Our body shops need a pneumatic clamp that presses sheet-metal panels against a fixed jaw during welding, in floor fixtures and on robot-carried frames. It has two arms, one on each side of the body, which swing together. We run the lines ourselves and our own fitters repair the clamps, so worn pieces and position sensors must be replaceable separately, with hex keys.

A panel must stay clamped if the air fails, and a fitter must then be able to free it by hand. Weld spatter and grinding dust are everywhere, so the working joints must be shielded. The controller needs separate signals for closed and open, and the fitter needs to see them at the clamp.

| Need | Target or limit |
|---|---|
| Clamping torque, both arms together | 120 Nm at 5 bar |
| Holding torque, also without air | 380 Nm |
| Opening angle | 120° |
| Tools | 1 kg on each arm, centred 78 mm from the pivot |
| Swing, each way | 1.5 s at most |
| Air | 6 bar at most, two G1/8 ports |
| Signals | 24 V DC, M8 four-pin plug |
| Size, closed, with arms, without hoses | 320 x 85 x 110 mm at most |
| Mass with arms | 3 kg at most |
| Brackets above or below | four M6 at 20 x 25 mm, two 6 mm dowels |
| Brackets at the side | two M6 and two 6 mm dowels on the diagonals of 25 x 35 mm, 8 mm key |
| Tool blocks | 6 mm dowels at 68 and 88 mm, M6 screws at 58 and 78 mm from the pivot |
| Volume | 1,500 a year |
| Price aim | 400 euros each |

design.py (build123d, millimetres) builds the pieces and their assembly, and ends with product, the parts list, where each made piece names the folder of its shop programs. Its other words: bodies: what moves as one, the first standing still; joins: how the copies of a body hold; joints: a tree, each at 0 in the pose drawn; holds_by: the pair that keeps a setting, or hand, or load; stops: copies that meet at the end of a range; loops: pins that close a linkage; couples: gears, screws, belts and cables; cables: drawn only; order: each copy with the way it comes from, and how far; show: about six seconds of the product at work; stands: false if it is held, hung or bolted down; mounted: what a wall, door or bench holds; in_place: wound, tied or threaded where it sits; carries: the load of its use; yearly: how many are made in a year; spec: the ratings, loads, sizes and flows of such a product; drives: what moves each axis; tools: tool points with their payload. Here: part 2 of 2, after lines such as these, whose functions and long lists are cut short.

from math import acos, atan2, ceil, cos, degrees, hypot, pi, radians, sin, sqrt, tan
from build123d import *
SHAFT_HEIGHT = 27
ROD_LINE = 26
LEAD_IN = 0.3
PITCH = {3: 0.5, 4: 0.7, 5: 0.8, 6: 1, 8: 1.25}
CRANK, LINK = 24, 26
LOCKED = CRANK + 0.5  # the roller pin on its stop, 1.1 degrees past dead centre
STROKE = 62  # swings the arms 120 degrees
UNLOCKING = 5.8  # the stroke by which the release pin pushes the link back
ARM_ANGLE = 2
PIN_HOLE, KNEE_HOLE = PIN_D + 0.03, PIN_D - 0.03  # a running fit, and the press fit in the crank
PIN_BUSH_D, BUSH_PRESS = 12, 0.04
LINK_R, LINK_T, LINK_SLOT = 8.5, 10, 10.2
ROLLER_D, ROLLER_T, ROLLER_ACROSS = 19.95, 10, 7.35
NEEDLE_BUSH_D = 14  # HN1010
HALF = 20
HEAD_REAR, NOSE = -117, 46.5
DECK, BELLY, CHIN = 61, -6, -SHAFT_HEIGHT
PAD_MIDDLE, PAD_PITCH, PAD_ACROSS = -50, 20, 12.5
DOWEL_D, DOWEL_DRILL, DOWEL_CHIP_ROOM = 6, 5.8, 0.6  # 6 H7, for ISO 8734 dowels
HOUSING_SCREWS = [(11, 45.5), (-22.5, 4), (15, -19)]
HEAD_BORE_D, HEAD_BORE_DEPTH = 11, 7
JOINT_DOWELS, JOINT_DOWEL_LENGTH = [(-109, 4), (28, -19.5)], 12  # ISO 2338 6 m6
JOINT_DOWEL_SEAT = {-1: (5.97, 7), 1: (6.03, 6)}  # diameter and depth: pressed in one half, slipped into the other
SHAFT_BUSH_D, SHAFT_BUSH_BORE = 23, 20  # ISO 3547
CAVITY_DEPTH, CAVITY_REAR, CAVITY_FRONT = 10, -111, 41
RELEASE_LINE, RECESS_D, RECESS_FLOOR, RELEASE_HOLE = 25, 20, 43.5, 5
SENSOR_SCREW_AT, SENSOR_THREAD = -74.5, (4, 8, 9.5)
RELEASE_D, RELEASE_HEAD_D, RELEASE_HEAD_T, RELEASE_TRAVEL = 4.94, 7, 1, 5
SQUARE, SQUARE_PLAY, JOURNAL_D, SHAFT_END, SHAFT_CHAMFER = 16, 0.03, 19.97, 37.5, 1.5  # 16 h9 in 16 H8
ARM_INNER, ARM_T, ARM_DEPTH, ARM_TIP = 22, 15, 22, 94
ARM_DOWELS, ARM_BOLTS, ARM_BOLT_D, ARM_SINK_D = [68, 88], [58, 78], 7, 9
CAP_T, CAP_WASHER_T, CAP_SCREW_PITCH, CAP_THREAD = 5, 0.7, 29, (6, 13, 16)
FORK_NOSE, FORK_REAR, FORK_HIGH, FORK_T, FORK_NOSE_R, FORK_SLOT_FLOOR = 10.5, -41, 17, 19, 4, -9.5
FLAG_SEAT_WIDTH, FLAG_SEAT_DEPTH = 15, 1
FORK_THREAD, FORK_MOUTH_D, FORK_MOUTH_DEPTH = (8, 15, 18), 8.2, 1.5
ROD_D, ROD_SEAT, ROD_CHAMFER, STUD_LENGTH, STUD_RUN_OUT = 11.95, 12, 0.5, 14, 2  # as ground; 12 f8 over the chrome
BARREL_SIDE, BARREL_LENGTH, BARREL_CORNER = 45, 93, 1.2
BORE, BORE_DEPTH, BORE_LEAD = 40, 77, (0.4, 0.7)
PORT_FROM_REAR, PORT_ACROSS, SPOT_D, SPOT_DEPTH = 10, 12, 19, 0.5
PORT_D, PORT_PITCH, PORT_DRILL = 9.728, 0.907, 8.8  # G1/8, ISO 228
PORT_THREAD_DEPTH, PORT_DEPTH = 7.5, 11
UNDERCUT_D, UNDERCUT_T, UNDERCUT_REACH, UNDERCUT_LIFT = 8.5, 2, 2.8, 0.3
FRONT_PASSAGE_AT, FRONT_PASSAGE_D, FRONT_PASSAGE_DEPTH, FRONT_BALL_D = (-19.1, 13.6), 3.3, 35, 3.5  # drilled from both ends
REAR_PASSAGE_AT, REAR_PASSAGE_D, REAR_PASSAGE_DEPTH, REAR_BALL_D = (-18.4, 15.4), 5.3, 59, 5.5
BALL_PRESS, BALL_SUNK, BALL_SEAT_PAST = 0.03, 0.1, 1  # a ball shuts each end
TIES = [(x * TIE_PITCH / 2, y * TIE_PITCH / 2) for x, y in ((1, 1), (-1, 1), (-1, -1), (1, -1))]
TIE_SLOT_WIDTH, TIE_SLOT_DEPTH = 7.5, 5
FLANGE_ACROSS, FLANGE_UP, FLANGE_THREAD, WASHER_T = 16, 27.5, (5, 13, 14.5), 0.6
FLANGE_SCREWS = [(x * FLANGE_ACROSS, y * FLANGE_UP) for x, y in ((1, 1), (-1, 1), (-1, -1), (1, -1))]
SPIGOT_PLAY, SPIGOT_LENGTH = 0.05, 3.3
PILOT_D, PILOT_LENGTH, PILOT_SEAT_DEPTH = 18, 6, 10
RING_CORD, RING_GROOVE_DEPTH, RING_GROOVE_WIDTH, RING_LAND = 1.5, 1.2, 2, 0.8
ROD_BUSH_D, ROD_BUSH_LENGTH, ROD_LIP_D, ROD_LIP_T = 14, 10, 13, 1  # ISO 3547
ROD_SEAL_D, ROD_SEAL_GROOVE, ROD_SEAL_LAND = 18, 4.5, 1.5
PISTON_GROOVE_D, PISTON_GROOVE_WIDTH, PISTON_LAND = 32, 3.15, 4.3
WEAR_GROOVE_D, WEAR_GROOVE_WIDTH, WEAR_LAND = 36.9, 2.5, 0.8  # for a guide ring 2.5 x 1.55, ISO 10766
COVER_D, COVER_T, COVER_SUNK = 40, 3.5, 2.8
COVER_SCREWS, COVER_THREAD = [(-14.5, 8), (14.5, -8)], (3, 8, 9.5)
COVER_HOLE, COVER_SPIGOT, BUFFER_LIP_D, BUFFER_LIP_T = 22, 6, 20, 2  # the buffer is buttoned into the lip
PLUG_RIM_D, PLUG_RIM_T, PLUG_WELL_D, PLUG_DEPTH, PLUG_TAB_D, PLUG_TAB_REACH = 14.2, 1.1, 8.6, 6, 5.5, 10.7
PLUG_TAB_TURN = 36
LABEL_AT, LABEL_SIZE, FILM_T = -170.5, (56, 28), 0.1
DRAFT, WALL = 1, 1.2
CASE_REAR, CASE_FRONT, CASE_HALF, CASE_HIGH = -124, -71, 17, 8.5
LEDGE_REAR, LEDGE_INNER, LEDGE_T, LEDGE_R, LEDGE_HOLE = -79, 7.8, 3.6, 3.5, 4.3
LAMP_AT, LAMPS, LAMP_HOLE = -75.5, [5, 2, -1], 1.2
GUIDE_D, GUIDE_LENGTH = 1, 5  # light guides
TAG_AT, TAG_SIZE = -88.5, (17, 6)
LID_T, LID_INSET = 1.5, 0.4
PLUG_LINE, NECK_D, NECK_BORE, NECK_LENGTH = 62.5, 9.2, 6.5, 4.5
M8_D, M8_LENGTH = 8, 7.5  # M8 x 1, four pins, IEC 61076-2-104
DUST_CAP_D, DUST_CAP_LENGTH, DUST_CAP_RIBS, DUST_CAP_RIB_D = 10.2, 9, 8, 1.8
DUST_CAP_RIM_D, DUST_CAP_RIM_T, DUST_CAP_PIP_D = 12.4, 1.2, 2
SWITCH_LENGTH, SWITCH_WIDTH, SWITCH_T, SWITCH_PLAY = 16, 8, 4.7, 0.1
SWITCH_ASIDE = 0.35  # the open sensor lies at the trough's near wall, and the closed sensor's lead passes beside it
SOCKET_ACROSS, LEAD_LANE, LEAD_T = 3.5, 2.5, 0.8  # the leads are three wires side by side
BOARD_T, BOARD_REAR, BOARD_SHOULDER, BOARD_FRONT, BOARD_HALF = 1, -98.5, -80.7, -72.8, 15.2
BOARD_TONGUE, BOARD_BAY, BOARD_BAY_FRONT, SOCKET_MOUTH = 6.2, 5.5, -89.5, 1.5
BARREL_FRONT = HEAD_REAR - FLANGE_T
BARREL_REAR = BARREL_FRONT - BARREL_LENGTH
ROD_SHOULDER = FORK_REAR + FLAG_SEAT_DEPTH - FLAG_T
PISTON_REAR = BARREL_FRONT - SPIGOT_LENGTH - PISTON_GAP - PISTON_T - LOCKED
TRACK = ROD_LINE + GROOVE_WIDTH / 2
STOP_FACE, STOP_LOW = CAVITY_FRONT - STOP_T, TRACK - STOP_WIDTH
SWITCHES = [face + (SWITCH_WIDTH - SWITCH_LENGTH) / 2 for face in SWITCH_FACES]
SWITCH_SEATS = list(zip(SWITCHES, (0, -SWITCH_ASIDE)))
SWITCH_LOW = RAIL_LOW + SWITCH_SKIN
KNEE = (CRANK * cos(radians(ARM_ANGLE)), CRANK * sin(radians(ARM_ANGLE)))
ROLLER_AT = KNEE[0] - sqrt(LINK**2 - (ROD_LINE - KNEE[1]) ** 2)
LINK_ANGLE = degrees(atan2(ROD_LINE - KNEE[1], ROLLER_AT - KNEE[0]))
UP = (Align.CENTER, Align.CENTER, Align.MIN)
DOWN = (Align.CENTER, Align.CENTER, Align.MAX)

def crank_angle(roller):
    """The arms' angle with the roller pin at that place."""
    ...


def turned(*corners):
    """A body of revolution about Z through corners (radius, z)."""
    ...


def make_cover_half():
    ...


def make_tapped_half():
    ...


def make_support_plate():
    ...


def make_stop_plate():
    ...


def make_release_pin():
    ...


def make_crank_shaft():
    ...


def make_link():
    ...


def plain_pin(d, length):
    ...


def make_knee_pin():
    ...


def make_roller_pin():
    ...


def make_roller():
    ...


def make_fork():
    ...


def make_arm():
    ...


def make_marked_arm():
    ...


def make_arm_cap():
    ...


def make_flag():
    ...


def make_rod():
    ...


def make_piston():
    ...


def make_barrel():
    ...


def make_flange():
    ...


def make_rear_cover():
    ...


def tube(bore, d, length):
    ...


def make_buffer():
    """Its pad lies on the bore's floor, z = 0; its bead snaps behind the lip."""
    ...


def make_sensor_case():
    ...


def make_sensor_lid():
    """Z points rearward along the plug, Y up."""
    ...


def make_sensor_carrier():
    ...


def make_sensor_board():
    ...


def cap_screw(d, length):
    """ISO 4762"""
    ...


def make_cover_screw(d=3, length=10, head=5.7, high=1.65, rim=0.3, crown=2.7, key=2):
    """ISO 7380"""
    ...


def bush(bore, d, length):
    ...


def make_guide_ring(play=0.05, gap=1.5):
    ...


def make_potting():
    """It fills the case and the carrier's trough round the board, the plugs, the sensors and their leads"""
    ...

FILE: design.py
def make_joint_dowel():
    """ISO 2338"""
    with BuildPart() as dowel:
        with Locations((0, 0, JOINT_DOWEL_LENGTH / 2)):
            add(plain_pin(DOWEL_D, JOINT_DOWEL_LENGTH))
    return dowel.part


def make_light_guide():
    with BuildPart() as guide:
        Cylinder(GUIDE_D / 2, GUIDE_LENGTH, align=DOWN)
    return guide.part


def o_ring(bore, cord):
    with BuildPart() as ring:
        Torus((bore + cord) / 2, cord / 2)
    return ring.part


def make_piston_seal(width=2.8, squeeze=0.3):
    root, lip = PISTON_GROOVE_D / 2 - squeeze, BORE / 2 + squeeze
    with BuildPart() as seal:
        with BuildSketch(Plane.XZ):
            with Locations(((root + lip) / 2, 0)):
                SlotOverall(lip - root, width)
        revolve(axis=Axis.Z)
    return seal.part


def make_rod_seal(length=4, squeeze=0.25, lip=0.9):
    """A U-cup: its back at z = 0, its lips toward the pressure."""
    inner, outer = ROD_SEAT / 2, ROD_SEAL_D / 2
    return turned((inner + squeeze, 0), (outer, 0), (outer + squeeze, -length), (outer + squeeze - lip, -length),
                  ((inner + outer) / 2, -length / 2), (inner - squeeze + lip, -length), (inner - squeeze, -length))


def make_switch():
    with BuildPart() as switch:
        Box(SWITCH_LENGTH, SWITCH_WIDTH, SWITCH_T, align=UP)
    return switch.part


def make_connector(well_d=6.2, well_depth=6.5, pin_circle=3.6, pin_d=1, pin_length=5, glue_gap=0.06):
    with BuildPart() as plug:
        Cylinder(M8_D / 2, M8_LENGTH, align=UP)
        Cylinder((NECK_BORE - glue_gap) / 2, NECK_LENGTH, align=DOWN)
        with Locations((0, 0, M8_LENGTH - well_depth)):
            Cylinder(well_d / 2, well_depth, align=UP, mode=Mode.SUBTRACT)
            with PolarLocations(pin_circle / 2, 4, -18, 288):  # the gap in the ring of pins keys the plug
                Cylinder(pin_d / 2, pin_length, align=UP)
    return plug.part


def make_dust_cap():
    with BuildPart() as cap:
        Cylinder(DUST_CAP_D / 2, DUST_CAP_LENGTH, align=UP)
        fillet(cap.edges().sort_by(Axis.Z)[-1], WALL / 2)
        Cylinder(DUST_CAP_RIM_D / 2, DUST_CAP_RIM_T, align=UP)
        rib = DUST_CAP_LENGTH - WALL * 2 / 3
        with PolarLocations(DUST_CAP_D / 2, DUST_CAP_RIBS):
            add(turned((0, 0), (DUST_CAP_RIB_D / 2, 0), (DUST_CAP_RIB_D / 2, rib, WALL / 2), (0, rib)))
        with Locations((0, 0, DUST_CAP_LENGTH)):
            Cylinder(DUST_CAP_PIP_D / 2, LEAD_IN, align=DOWN, mode=Mode.SUBTRACT)
        Cylinder(M8_D / 2, M8_LENGTH, align=UP, mode=Mode.SUBTRACT)
    return cap.part


def make_port_plug(grip=0.04, skin=0.6):
    with BuildPart() as plug:
        Cylinder((PORT_D + grip) / 2, PLUG_DEPTH, align=DOWN)
        chamfer(plug.edges().sort_by(Axis.Z)[0], skin)
        Cylinder(PLUG_RIM_D / 2, PLUG_RIM_T, align=UP)
        with BuildSketch(Plane.XY.offset(PLUG_RIM_T)):
            with Locations((PLUG_TAB_REACH / 2, 0)):
                SlotOverall(PLUG_TAB_REACH, PLUG_TAB_D)
        extrude(amount=-skin)
        with Locations((0, 0, PLUG_RIM_T)):
            Cone(PLUG_WELL_D / 2 - skin, PLUG_WELL_D / 2, PLUG_RIM_T + PLUG_DEPTH - skin, align=DOWN, mode=Mode.SUBTRACT)
    return plug.part


def film(long, high):
    with BuildPart() as label:
        with BuildSketch():
            RectangleRounded(long, high, high / 10)
        extrude(amount=FILM_T)
    return label.part


# ---------------------------------------------------------------- places
def spot(along, across, up):
    return [along, across, SHAFT_HEIGHT + up]


def crosswise(along=0, up=0, across=0, turn=0):
    return Pos(*spot(along, across, up)) * Rot(90, 0, turn)


def forward(along, across=0, up=0):
    """Z toward the nose and Y up, counted from the rod's line."""
    return Pos(*spot(along, across, ROD_LINE + up)) * Plane.YZ.location


def rearward(along, across=0, up=0):
    return forward(along, across, up) * Rot(0, 180, 0)


ARM_MIDDLE = ARM_INNER + ARM_T / 2
PORT_AT, BARREL_TOP = BARREL_REAR + PORT_FROM_REAR, ROD_LINE + BARREL_SIDE / 2
NECK_END = CASE_REAR - LID_T - NECK_LENGTH
TO_LOCK = LOCKED - ROLLER_AT
TO_UNLOCK = TO_LOCK - UNLOCKING

if __name__ == "__main__":
    arm_cap, roller, switch, port_plug, cover_screw = make_arm_cap(), make_roller(), make_switch(), make_port_plug(), make_cover_screw()
    shaft_bush = bush(SHAFT_BUSH_BORE, SHAFT_BUSH_D, HALF - CAVITY_DEPTH)
    link_bush, roller_bush = bush(PIN_HOLE, PIN_BUSH_D, LINK_T), bush(PIN_HOLE, NEEDLE_BUSH_D, ROLLER_T)
    dowel, light_guide = make_joint_dowel(), make_light_guide()
    washer, cap_washer = tube(5.3, 9, WASHER_T), tube(6.4, 10, CAP_WASHER_T)
    m6x25, m6x16, m5x20, m4x12, m4x10 = cap_screw(6, 25), cap_screw(6, 16), cap_screw(5, 20), cap_screw(4, 12), cap_screw(4, 10)
    deck = Pos(*spot(0, 0, DECK))
    link_place = crosswise(*KNEE, LINK_T / 2, LINK_ANGLE)
    roller_places = [crosswise(ROLLER_AT, ROD_LINE, y) for y in (-ROLLER_ACROSS, ROLLER_ACROSS + ROLLER_T)]
    arm_places = [crosswise(across=y, turn=ARM_ANGLE) for y in (-ARM_MIDDLE, ARM_MIDDLE)]
    cap_places = [place * Pos(-SQUARE / 2, 0, 0) * Rot(0, -90, 0) for place in arm_places]
    cap_screw_places = [place * Pos(0, way * CAP_SCREW_PITCH / 2, CAP_T) for place in cap_places for way in (1, -1)]
    piston_at, cover_at = ROLLER_AT + PISTON_REAR, BARREL_REAR + COVER_SUNK
    assembly = Compound(children=[
        crosswise() * make_tapped_half(),  # Tapped half-1
        crosswise() * make_cover_half(),  # Cover half-1
        *[crosswise(across=y) * shaft_bush for y in (HALF, -CAVITY_DEPTH)],  # Shaft bush
        *[crosswise(*at, JOINT_DOWEL_SEAT[-1][1]) * dowel for at in JOINT_DOWELS],  # Joint dowel
        *[crosswise(*at, HEAD_BORE_DEPTH - HALF) * m6x25 for at in HOUSING_SCREWS],  # Housing screw
        Pos(*spot(0, 0, TRACK)) * make_support_plate(),  # Support plate-1
        forward(STOP_FACE, 0, RELEASE_LINE - ROD_LINE) * make_stop_plate(),  # Stop plate-1
        forward(CAVITY_FRONT, 0, RELEASE_LINE - ROD_LINE) * make_release_pin(),  # Release pin-1
        crosswise(turn=ARM_ANGLE) * make_crank_shaft(),  # Crank shaft-1
        crosswise(*KNEE) * make_knee_pin(),  # Knee pin-1
        arm_places[0] * make_marked_arm(),  # Marked arm-1
        arm_places[1] * make_arm(),  # Arm-1
        *[place * arm_cap for place in cap_places],  # Arm cap
        *[place * cap_washer for place in cap_screw_places],  # Cap washer
        *[place * Pos(0, 0, CAP_WASHER_T) * m6x16 for place in cap_screw_places],  # Cap screw
        link_place * make_link(),  # Link-1
        *[link_place * Pos(x, 0, 0) * link_bush for x in (0, LINK)],  # Link bush
        crosswise(ROLLER_AT, ROD_LINE) * make_fork(),  # Fork-1
        crosswise(ROLLER_AT, ROD_LINE) * make_roller_pin(),  # Roller pin-1
        *[place * roller for place in roller_places],  # Roller
        *[place * roller_bush for place in roller_places],  # Roller bush
        forward(ROLLER_AT + ROD_SHOULDER) * make_flag(),  # Flag-1
        forward(ROLLER_AT + ROD_SHOULDER) * make_rod(),  # Rod-1
        forward(piston_at) * make_piston(),  # Piston-1
        forward(piston_at + PISTON_LAND + PISTON_GROOVE_WIDTH / 2) * make_piston_seal(),  # Piston seal-1
        forward(piston_at + WEAR_LAND) * make_guide_ring(),  # Guide ring-1
        rearward(piston_at) * m6x16,  # Piston screw-1
        forward(BARREL_FRONT) * make_flange(),  # Flange-1
        rearward(HEAD_REAR + PILOT_LENGTH - ROD_LIP_T) * bush(ROD_SEAT + BUSH_PRESS, ROD_BUSH_D, ROD_BUSH_LENGTH),  # Rod bush-1
        forward(BARREL_FRONT - SPIGOT_LENGTH + ROD_SEAL_LAND + ROD_SEAL_GROOVE) * make_rod_seal(),  # Rod seal-1
        forward(BARREL_FRONT - SPIGOT_LENGTH + RING_LAND + RING_GROOVE_WIDTH / 2) * o_ring(38, RING_CORD),  # Flange O-ring-1
        *[rearward(BARREL_FRONT, *at) * washer for at in FLANGE_SCREWS],  # Flange washer
        *[rearward(BARREL_FRONT - WASHER_T, *at) * m5x20 for at in FLANGE_SCREWS],  # Flange screw
        forward(BARREL_FRONT) * make_barrel(),  # Barrel-1
        *[forward(HEAD_REAR - TIE_SLOT_DEPTH, *at) * m4x12 for at in TIES],  # Barrel screw
        forward(BARREL_FRONT - BALL_SUNK - FRONT_BALL_D / 2, *FRONT_PASSAGE_AT) * Sphere(FRONT_BALL_D / 2),  # Passage ball-1
        forward(BARREL_REAR + BALL_SUNK + REAR_BALL_D / 2, *REAR_PASSAGE_AT) * Sphere(REAR_BALL_D / 2),  # Rear ball-1
        forward(BARREL_FRONT - BORE_DEPTH) * make_buffer(),  # Buffer-1
        forward(cover_at) * make_rear_cover(),  # Rear cover-1
        forward(cover_at + COVER_SPIGOT / 2) * o_ring(19.5, RING_CORD),  # Cover O-ring-1
        *[rearward(cover_at - COVER_T, *at) * cover_screw for at in COVER_SCREWS],  # Cover screw
        *[Pos(*spot(PORT_AT, way * PORT_ACROSS, BARREL_TOP - SPOT_DEPTH)) * Rot(0, 0, 180 - way * PLUG_TAB_TURN) * port_plug for way in (-1, 1)],  # Port plug
        crosswise(LABEL_AT, ROD_LINE, -BARREL_SIDE / 2) * film(*LABEL_SIZE),  # Label-1
        deck * make_sensor_carrier(),  # Sensor carrier-1
        *[Pos(*spot(*at, SWITCH_LOW)) * switch for at in SWITCH_SEATS],  # Proximity sensor
        deck * Pos(0, 0, WALL) * make_sensor_board(),  # Sensor board-1
        deck * make_sensor_case(),  # Sensor case-1
        deck * make_potting(),  # Potting-1
        *[deck * Pos(LAMP_AT, y, CASE_HIGH) * light_guide for y in LAMPS],  # Light guide
        deck * Pos(TAG_AT, CASE_HALF, 0) * Rot(DRAFT - 90, 0, 0) * Pos(0, -CASE_HIGH / 2, 0) * film(*TAG_SIZE),  # Sensor label-1
        rearward(CASE_REAR, 0, PLUG_LINE - ROD_LINE) * make_sensor_lid(),  # Sensor lid-1
        rearward(NECK_END, 0, PLUG_LINE - ROD_LINE) * make_connector(),  # Connector-1
        rearward(NECK_END, 0, PLUG_LINE - ROD_LINE) * make_dust_cap(),  # Dust cap-1
        *[deck * Pos(SENSOR_SCREW_AT, way * PAD_ACROSS, LEDGE_T) * m4x10 for way in (-1, 1)],  # Sensor screw
    ])


# ---------------------------------------------------------------- product
def made(name, material, finish, *threads):
    return {name: {"folder": name.lower().replace(" ", "_"), "material": material, "finish": finish, **({"threads": list(threads)} if threads else {})}}


def bought(name, what, finish, material, grams, **more):
    return {name: {"bought": what, "finish": finish, "material": material, "grams": grams, **more}}


def thread(male, d, pitch, start, end):
    return {"male": male, "d": d, "pitch": pitch, "from": start, "to": end}


def copies(name, count):
    return [f"{name}-{n + 1}" for n in range(count)]


def put(what, way=None, travel=30):
    return {"put": [what] if isinstance(what, str) else what, **({"from": way, "travel": travel} if way else {})}


def group(name, *steps):
    return {"group": name, "steps": list(steps)}


def lead(d, *points):
    return {"d": d, "finish": "black rubber", "through": [["frame", spot(*at), way] for at, way in points]}


FRONT, REAR, FAR, NEAR, ABOVE = [1, 0, 0], [-1, 0, 0], [0, 1, 0], [0, -1, 0], [0, 0, 1]
HEELWARD = [-cos(radians(ARM_ANGLE)), 0, -sin(radians(ARM_ANGLE))]
SWITCH_LINE, BESIDE_SWITCH = SWITCH_LOW + SWITCH_T / 2, (SWITCH_WIDTH + LEAD_T) / 2 - SWITCH_ASIDE
CLOSED_TAIL, OPEN_TAIL = (x - SWITCH_LENGTH / 2 for x in SWITCHES)
TOP_SOCKET, LOW_SOCKET = DECK + WALL + BOARD_T + SOCKET_MOUTH, DECK + WALL - SOCKET_MOUTH
LOOP_AT, LOOP_LINE = BOARD_BAY_FRONT - (TOP_SOCKET - SWITCH_LINE) / 2, (TOP_SOCKET + SWITCH_LINE) / 2
PORT_FLOOR = BARREL_TOP - PORT_DEPTH + UNDERCUT_T
NEWTONS_A_BAR = pi * BORE**2 / 40
TOOL_REACH = sum(ARM_DOWELS) / 2
SWING = [-ARM_ANGLE, ceil(10 * crank_angle(LOCKED - STROKE)) / 10 - ARM_ANGLE]

product = {
    "name": "Pneumatic toggle clamp, bore 40, with two side arms",
    "yearly": 1500,
    "pieces": {
        **made("Tapped half", "aluminium 7075-T6", "aluminium"),
        **made("Cover half", "aluminium 7075-T6", "aluminium"),
        **made("Support plate", "tool steel O1", "steel"),
        **made("Stop plate", "tool steel O1", "steel"),
        **made("Release pin", "stainless steel 420", "stainless steel"),
        **made("Crank shaft", "alloy steel 42CrMo4", "steel"),
        **made("Knee pin", "bearing steel 100Cr6", "steel"),
        **made("Roller pin", "bearing steel 100Cr6", "steel"),
        **made("Roller", "bearing steel 100Cr6", "steel"),
        **made("Link", "alloy steel 42CrMo4", "steel"),
        **made("Fork", "alloy steel 42CrMo4", "steel",
               thread(False, 8, PITCH[8], [FORK_REAR + FLAG_SEAT_DEPTH, 0, 0], [FORK_REAR + FLAG_SEAT_DEPTH + FORK_THREAD[1], 0, 0])),
        **made("Flag", "steel DC01", "zinc steel"),
        **made("Rod", "steel C45", "chrome", thread(True, 8, PITCH[8], [0, 0, STUD_LENGTH], [0, 0, STUD_RUN_OUT])),
        **made("Piston", "aluminium 6061-T6", "aluminium"),
        **made("Flange", "aluminium 6061-T6", "aluminium"),
        **made("Barrel", "aluminium 6063-T6", "aluminium",
               *[thread(False, PORT_D, PORT_PITCH, *[[x, BARREL_SIDE / 2 - SPOT_DEPTH - depth, PORT_FROM_REAR - BARREL_LENGTH] for depth in (0, PORT_THREAD_DEPTH)])
                 for x in (PORT_ACROSS, -PORT_ACROSS)]),
        **made("Rear cover", "aluminium 6061-T6", "aluminium"),
        **made("Buffer", "rubber NBR", "black rubber"),
        **made("Arm", "alloy steel 42CrMo4", "#62625c phosphated steel"),
        **made("Marked arm", "alloy steel 42CrMo4", "#62625c phosphated steel"),
        **made("Arm cap", "alloy steel 42CrMo4", "blackened steel"),
        **made("Sensor case", "PBT-GF30", "black plastic"),
        **made("Sensor lid", "PBT-GF30", "black plastic"),
        **made("Sensor carrier", "PBT-GF30", "black plastic"),
        **made("Sensor board", "FR4", "green plastic"),
        **bought("Shaft bush", "wrapped plain bush ISO 3547 20 x 23 x 10, PTFE lined", "bronze", "bronze", 8),
        **bought("Link bush", "solid plain bush ISO 4379 10 x 12 x 10, aluminium bronze CuAl10Ni5Fe4, reamed after pressing, greased", "bronze", "bronze", 2.6),
        **bought("Roller bush", "full-complement drawn cup needle bush HN1010, 10 x 14 x 10, static rating 11 kN", "steel", "steel", 4.6),
        **bought("Rod bush", "wrapped plain bush ISO 3547 12 x 14 x 10, PTFE lined", "bronze", "bronze", 3),
        **bought("Guide ring", "split piston guide ring 40 x 2.5 x 1.55, carbon-filled PTFE", "black plastic", "PTFE", 1, flexible=True),
        **bought("Flange washer", "serrated safety washer 5.3 x 9 x 0.6", "blackened steel", "steel", 0.2),
        **bought("Cap washer", "serrated safety washer 6.4 x 10 x 0.7", "blackened steel", "steel", 0.2),
        **bought("Piston seal", "double-acting pneumatic piston seal 40 x 32 x 2.8, NBR, 12 bar", "black rubber", "rubber NBR", 1.5),
        **bought("Rod seal", "pneumatic rod lip seal 12 x 18 x 4, NBR, 12 bar", "black rubber", "rubber NBR", 0.6),
        **bought("Port plug", "push-in shipping plug with tab for G1/8", "#c8161c plastic", "LDPE", 0.3),
        **bought("Label", "self-adhesive film label 56 x 28", "#d8d5cc plastic", "PET", 0.2),
        **bought("Sensor label", "self-adhesive film label 17 x 6", "#b4b6bc plastic", "PET", 0.01),
        **bought("Proximity sensor", "flat inductive proximity sensor 16 x 8 x 4.7, range 2 mm, PNP NO, 10-30 V 100 mA, lead with JST SH plug", "#e08020 plastic", "PBT", 2),
        **bought("Potting", "clear two-part polyurethane potting resin", "clear", "polyurethane", 17.5),
        **bought("Light guide", "PMMA light guide 1 x 5", "clear", "acrylic", 0.005),
        **bought("Connector", "M8 4-pin male connector 30 V 2 A, lead with JST SH plug", "nickel", "brass", 2,
                 threads=[thread(True, M8_D, 1, [0, 0, M8_LENGTH], [0, 0, 0])]),
        **bought("Dust cap", "ribbed screw cap for M8 connectors", "#f2cf0a plastic", "HDPE", 0.5,
                 threads=[thread(False, M8_D, 1, [0, 0, 0], [0, 0, M8_LENGTH])]),
        "Flange O-ring": {"bought": "ORING 38x1.5", "material": "rubber NBR"},
        "Cover O-ring": {"bought": "ORING 19.5x1.5", "material": "rubber NBR"},
        "Passage ball": {"bought": f"BALL {FRONT_BALL_D}"},
        "Rear ball": {"bought": f"BALL {REAR_BALL_D}"},
        "Joint dowel": {"bought": "ISO2338 6x12"},
        "Housing screw": {"bought": "ISO4762 M6x25", "finish": "zinc steel"},
        "Cap screw": {"bought": "ISO4762 M6x16", "finish": "blackened steel"},
        "Piston screw": {"bought": "ISO4762 M6x16", "finish": "zinc steel"},
        "Flange screw": {"bought": "ISO4762 M5x20", "finish": "zinc steel"},
        "Barrel screw": {"bought": "ISO4762 M4x12", "finish": "stainless steel"},
        "Sensor screw": {"bought": "ISO4762 M4x10", "finish": "stainless steel"},
        "Cover screw": {"bought": "ISO7380 M3x10", "finish": "blackened steel"},
    },
    "bodies": {
        "frame": ["Tapped half-1", "Cover half-1"],
        "piston": ["Piston-1", "Piston seal-1", "Guide ring-1", "Piston screw-1", "Rod-1", "Flag-1", "Fork-1", "Roller pin-1"],
        "near roller": ["Roller-1", "Roller bush-1"],
        "far roller": ["Roller-2", "Roller bush-2"],
        "link": ["Link-1", *copies("Link bush", 2)],
        "arms": ["Crank shaft-1", "Knee pin-1", "Marked arm-1", "Arm-1",
                 *copies("Arm cap", 2), *copies("Cap washer", 4), *copies("Cap screw", 4)],
        "release pin": ["Release pin-1"],
    },
    "joins": [
        ["Shaft bush-1", "Tapped half-1", "press"], ["Shaft bush-2", "Cover half-1", "press"],
        *[[name, "Tapped half-1", "press"] for name in copies("Joint dowel", 2)],
        *[[name, "Link-1", "press"] for name in copies("Link bush", 2)],
        ["Roller bush-1", "Roller-1", "press"], ["Roller bush-2", "Roller-2", "press"], ["Rod bush-1", "Flange-1", "press"],
        ["Knee pin-1", "Crank shaft-1", "press"], ["Passage ball-1", "Barrel-1", "press"], ["Rear ball-1", "Barrel-1", "press"],
        # The plugs only stick on the thread's crests for shipping; fittings take their place before there is air
        *[[name, "Barrel-1", "press"] for name in copies("Port plug", 2)],
        ["Rod-1", "Fork-1", "glue"],  # thread lock; every screw without a safety washer has it too
        ["Rod-1", "Piston-1", "glue"],  # anaerobic sealant shuts the socket and locks the screw
        ["Label-1", "Barrel-1", "glue"], ["Sensor label-1", "Sensor case-1", "glue"], ["Connector-1", "Sensor lid-1", "glue"],
        *[[name, "Sensor carrier-1", "glue"] for name in ("Sensor board-1", *copies("Proximity sensor", 2))],
        *[[name, "Sensor case-1", "glue"] for name in copies("Light guide", 3)],
        # The cartridge's three mouldings are bonded along their laps, and then potted into one block
        ["Sensor lid-1", "Sensor case-1", "glue"], ["Sensor lid-1", "Sensor carrier-1", "glue"], ["Sensor carrier-1", "Sensor case-1", "glue"],
        *[["Potting-1", name, "glue"] for name in ("Sensor case-1", "Sensor carrier-1", "Sensor lid-1")],
    ],
    "joints": [
        {"name": "stroke", "type": "slide", "on": "frame", "moves": "piston", "at": spot(HEAD_REAR, 0, ROD_LINE), "axis": FRONT, "range": [TO_LOCK - STROKE, TO_LOCK]},
        {"name": "roller pin", "type": "hinge", "on": "piston", "moves": "link", "at": spot(ROLLER_AT, 0, ROD_LINE), "axis": NEAR},
        {"name": "swing", "type": "hinge", "on": "frame", "moves": "arms", "at": spot(0, 0, 0), "axis": NEAR, "range": SWING},
        *[{"name": name, "type": "hinge", "on": "piston", "moves": name, "at": spot(ROLLER_AT, way * (ROLLER_ACROSS + ROLLER_T / 2), ROD_LINE), "axis": NEAR}
          for name, way in (("near roller", -1), ("far roller", 1))],
        {"name": "release", "type": "slide", "on": "frame", "moves": "release pin", "at": spot(CAVITY_FRONT, 0, RELEASE_LINE), "axis": REAR,
         "range": [0, RELEASE_TRAVEL], "holds_by": "hand"},  # it floats: a tap drives it against the link, and the link pushes it out again
    ],
    "loops": [{"between": ["link", "arms"], "at": spot(KNEE[0], 0, KNEE[1]), "axis": NEAR}],
    "couples": [{"follows": name, "drive": "stroke", "between": [copy, "Support plate-1"], "friction": True}
                for name, copy in (("near roller", "Roller-1"), ("far roller", "Roller-2"))],
    "stops": [
        {"joint": "stroke", "at": TO_LOCK, "between": ["Fork-1", "Stop plate-1"]},
        {"joint": "stroke", "at": TO_LOCK - STROKE, "between": ["Piston-1", "Buffer-1"]},
        {"joint": "release", "at": 0, "between": ["Release pin-1", "Tapped half-1"]},
        {"joint": "release", "at": RELEASE_TRAVEL, "between": ["Release pin-1", "Tapped half-1"]},
    ],
    "drives": [{"joint": "stroke", "by": ["Barrel-1", "Piston-1"], "rated": round(5 * NEWTONS_A_BAR), "peak": round(6 * NEWTONS_A_BAR), "speed": 64, "brake": False}],
    "tools": [{"on": name, "at": list((crosswise(across=y, turn=ARM_ANGLE) * Pos(TOOL_REACH, 0, 0)).position), "payload_kg": 1}
              for name, y in (("Marked arm-1", -ARM_MIDDLE), ("Arm-1", ARM_MIDDLE))],

    # Air: 6 bar at most from an outside 5/2 valve; the far port closes, the near port opens. The cell's safety valve is the stop circuit.
    # Supply: 24 V (10 to 30), 0.25 A at most, from the controller on M8 pins 1 (+) and 3 (0 V), by the third lead to the board's J1.
    # Closed sensor: first lead, J2, M8 pin 2, 100 mA. Open sensor: second lead, J3, M8 pin 4, 100 mA.
    # With the fork on its stop, the cartridge is slid back from the nose until the closed lamp lights, then 0.25 mm more, and screwed down there.
    "cables": [
        lead(LEAD_T, ((CLOSED_TAIL, 0, SWITCH_LINE), REAR), ((OPEN_TAIL + SWITCH_LENGTH, BESIDE_SWITCH, SWITCH_LINE), REAR),
             ((OPEN_TAIL, BESIDE_SWITCH, SWITCH_LINE), REAR), ((LOOP_AT, LEAD_LANE, LOOP_LINE), ABOVE),
             ((BOARD_BAY_FRONT + 1, SOCKET_ACROSS, TOP_SOCKET), FRONT)),
        lead(LEAD_T, ((OPEN_TAIL, -SWITCH_ASIDE, SWITCH_LINE), REAR), ((LOOP_AT, -LEAD_LANE, LOOP_LINE), ABOVE),
             ((BOARD_BAY_FRONT + 1, -SOCKET_ACROSS, TOP_SOCKET), FRONT)),
        lead(2, ((NECK_END + NECK_LENGTH, 0, PLUG_LINE), FRONT), ((BOARD_BAY_FRONT + 1, 0, LOW_SOCKET), FRONT)),  # its slack lies folded in the keel
    ],
    "order": [
        group("flange", put("Flange-1"), put("Rod bush-1", REAR), put("Rod seal-1", REAR), put("Flange O-ring-1", REAR)),
        group("piston", put("Piston-1"), put("Piston seal-1", FRONT), put("Guide ring-1", REAR)),
        group("cover", put("Rear cover-1"), put("Cover O-ring-1", FRONT)),
        group("barrel", put("Barrel-1"), put("Passage ball-1", FRONT), put("Rear ball-1", REAR), put("Buffer-1", FRONT, 90),
              put("@cover", REAR), put(copies("Cover screw", 2), REAR)),
        # Pressing closes the link's bushes: their bores are sized last, reamed in the link to the running fit PIN_HOLE, H7
        group("link", put("Link-1"), put(copies("Link bush", 2), NEAR)),
        group("near roller", put("Roller-1"), put("Roller bush-1", NEAR)),
        group("far roller", put("Roller-2"), put("Roller bush-2", FAR)),
        group("crank", put("Crank shaft-1"), put("@link", FRONT), put("Knee pin-1", NEAR, 50)),
        group("drive", put("Fork-1"), put("Flag-1", REAR), put("Rod-1", REAR), put("@flange", REAR, 50), put("@piston", REAR), put("Piston screw-1", REAR),
              put("@barrel", REAR, 50), put(copies("Barrel screw", 4), FRONT, 150)),
        group("stop", put("Stop plate-1"), put("Release pin-1", FRONT)),
        group("cover half", put("Cover half-1"), put("Shaft bush-2", FAR)),
        group("lid", put("Sensor lid-1"), put("Connector-1", REAR)),
        group("case", put("Sensor case-1"), put(copies("Light guide", 3), ABOVE)),
        # the three leads are plugged in before the case goes on
        group("cartridge", put("Sensor carrier-1"), put(copies("Proximity sensor", 2), ABOVE), put("Sensor board-1", ABOVE), put("@lid", REAR), put("@case", ABOVE),
              {"put": ["Potting-1"], "in_place": "poured"}),
        # The tapped half lies open side up and carries each piece; the fork slides over the link, and the pin drops onto the groove's floor
        put("Tapped half-1"), put(["Shaft bush-1", *copies("Joint dowel", 2)], NEAR), put("@stop", NEAR), put("Support plate-1", NEAR, 40),
        put("@far roller", NEAR, 40), put("@crank", NEAR, 70), {"put": ["@drive"], "path": [[-30, 0, 0], [0, -70, 0]]},
        put("Roller pin-1", NEAR, 50), put("@near roller", NEAR), put("@cover half", NEAR, 50), put(copies("Housing screw", 3), NEAR, 55),
        put(copies("Flange washer", 4), REAR, 100), put(copies("Flange screw", 4), REAR, 120),
        put("@cartridge", REAR, 200), put(copies("Sensor screw", 2), ABOVE),
        put("Marked arm-1", NEAR), put("Arm-1", FAR), put(copies("Arm cap", 2), HEELWARD),
        put(copies("Cap washer", 4), HEELWARD), put(copies("Cap screw", 4), HEELWARD),
        put(copies("Port plug", 2), ABOVE), put("Dust cap-1", REAR), put("Label-1", NEAR), put("Sensor label-1", FAR),
    ],
    "show": [
        {"move": {"stroke": TO_LOCK - STROKE}, "seconds": 1.3},
        {"move": {"stroke": TO_LOCK}, "seconds": 1.5},
        {"move": {"stroke": TO_UNLOCK, "release": RELEASE_TRAVEL}, "seconds": 0.6},
        {"move": {"stroke": TO_LOCK - STROKE}, "seconds": 1.2},
        {"move": {"stroke": TO_UNLOCK}, "seconds": 1.2},
        {"move": {"stroke": TO_LOCK, "release": 0}, "seconds": 0.3},
    ],
    "carries": [{"on": ["Marked arm-1", "Arm-1"], "newtons": round(120000 / TOOL_REACH), "way": ABOVE}],
    "stands": False,
    "mounted": ["Tapped half-1"],
    "spec": {
        "grams": 2500,
        "volts": 24,
        "mates": [["Barrel-1", "G1/8"], ["Tapped half-1", "M6"], ["Cover half-1", "M6"]],
        # The toggle gives the rated 120 Nm over the link's last five degrees before dead centre, where it clamps, not over the whole swing
        "work": [{"drive": "stroke", "by": "fluid", "out": "swing", "travel": 120, "newtons": 120000, "rated": round(5 * NEWTONS_A_BAR)}],
        "loads": [{"joint": "swing", "newton_metres": 380}, {"in": "Barrel-1", "bar": 6}],
        "flows": [
            {"of": "air", "bar": 6, "in": spot(PORT_AT, PORT_ACROSS, PORT_FLOOR), "out": spot(LABEL_AT, 0, ROD_LINE), "bore": 1.5},
            {"of": "air", "bar": 6, "in": spot(PORT_AT, -PORT_ACROSS, PORT_FLOOR), "out": spot(BARREL_FRONT - 2 * SPIGOT_LENGTH, PORT_ACROSS, ROD_LINE), "bore": 1.5},
        ],
    },
}
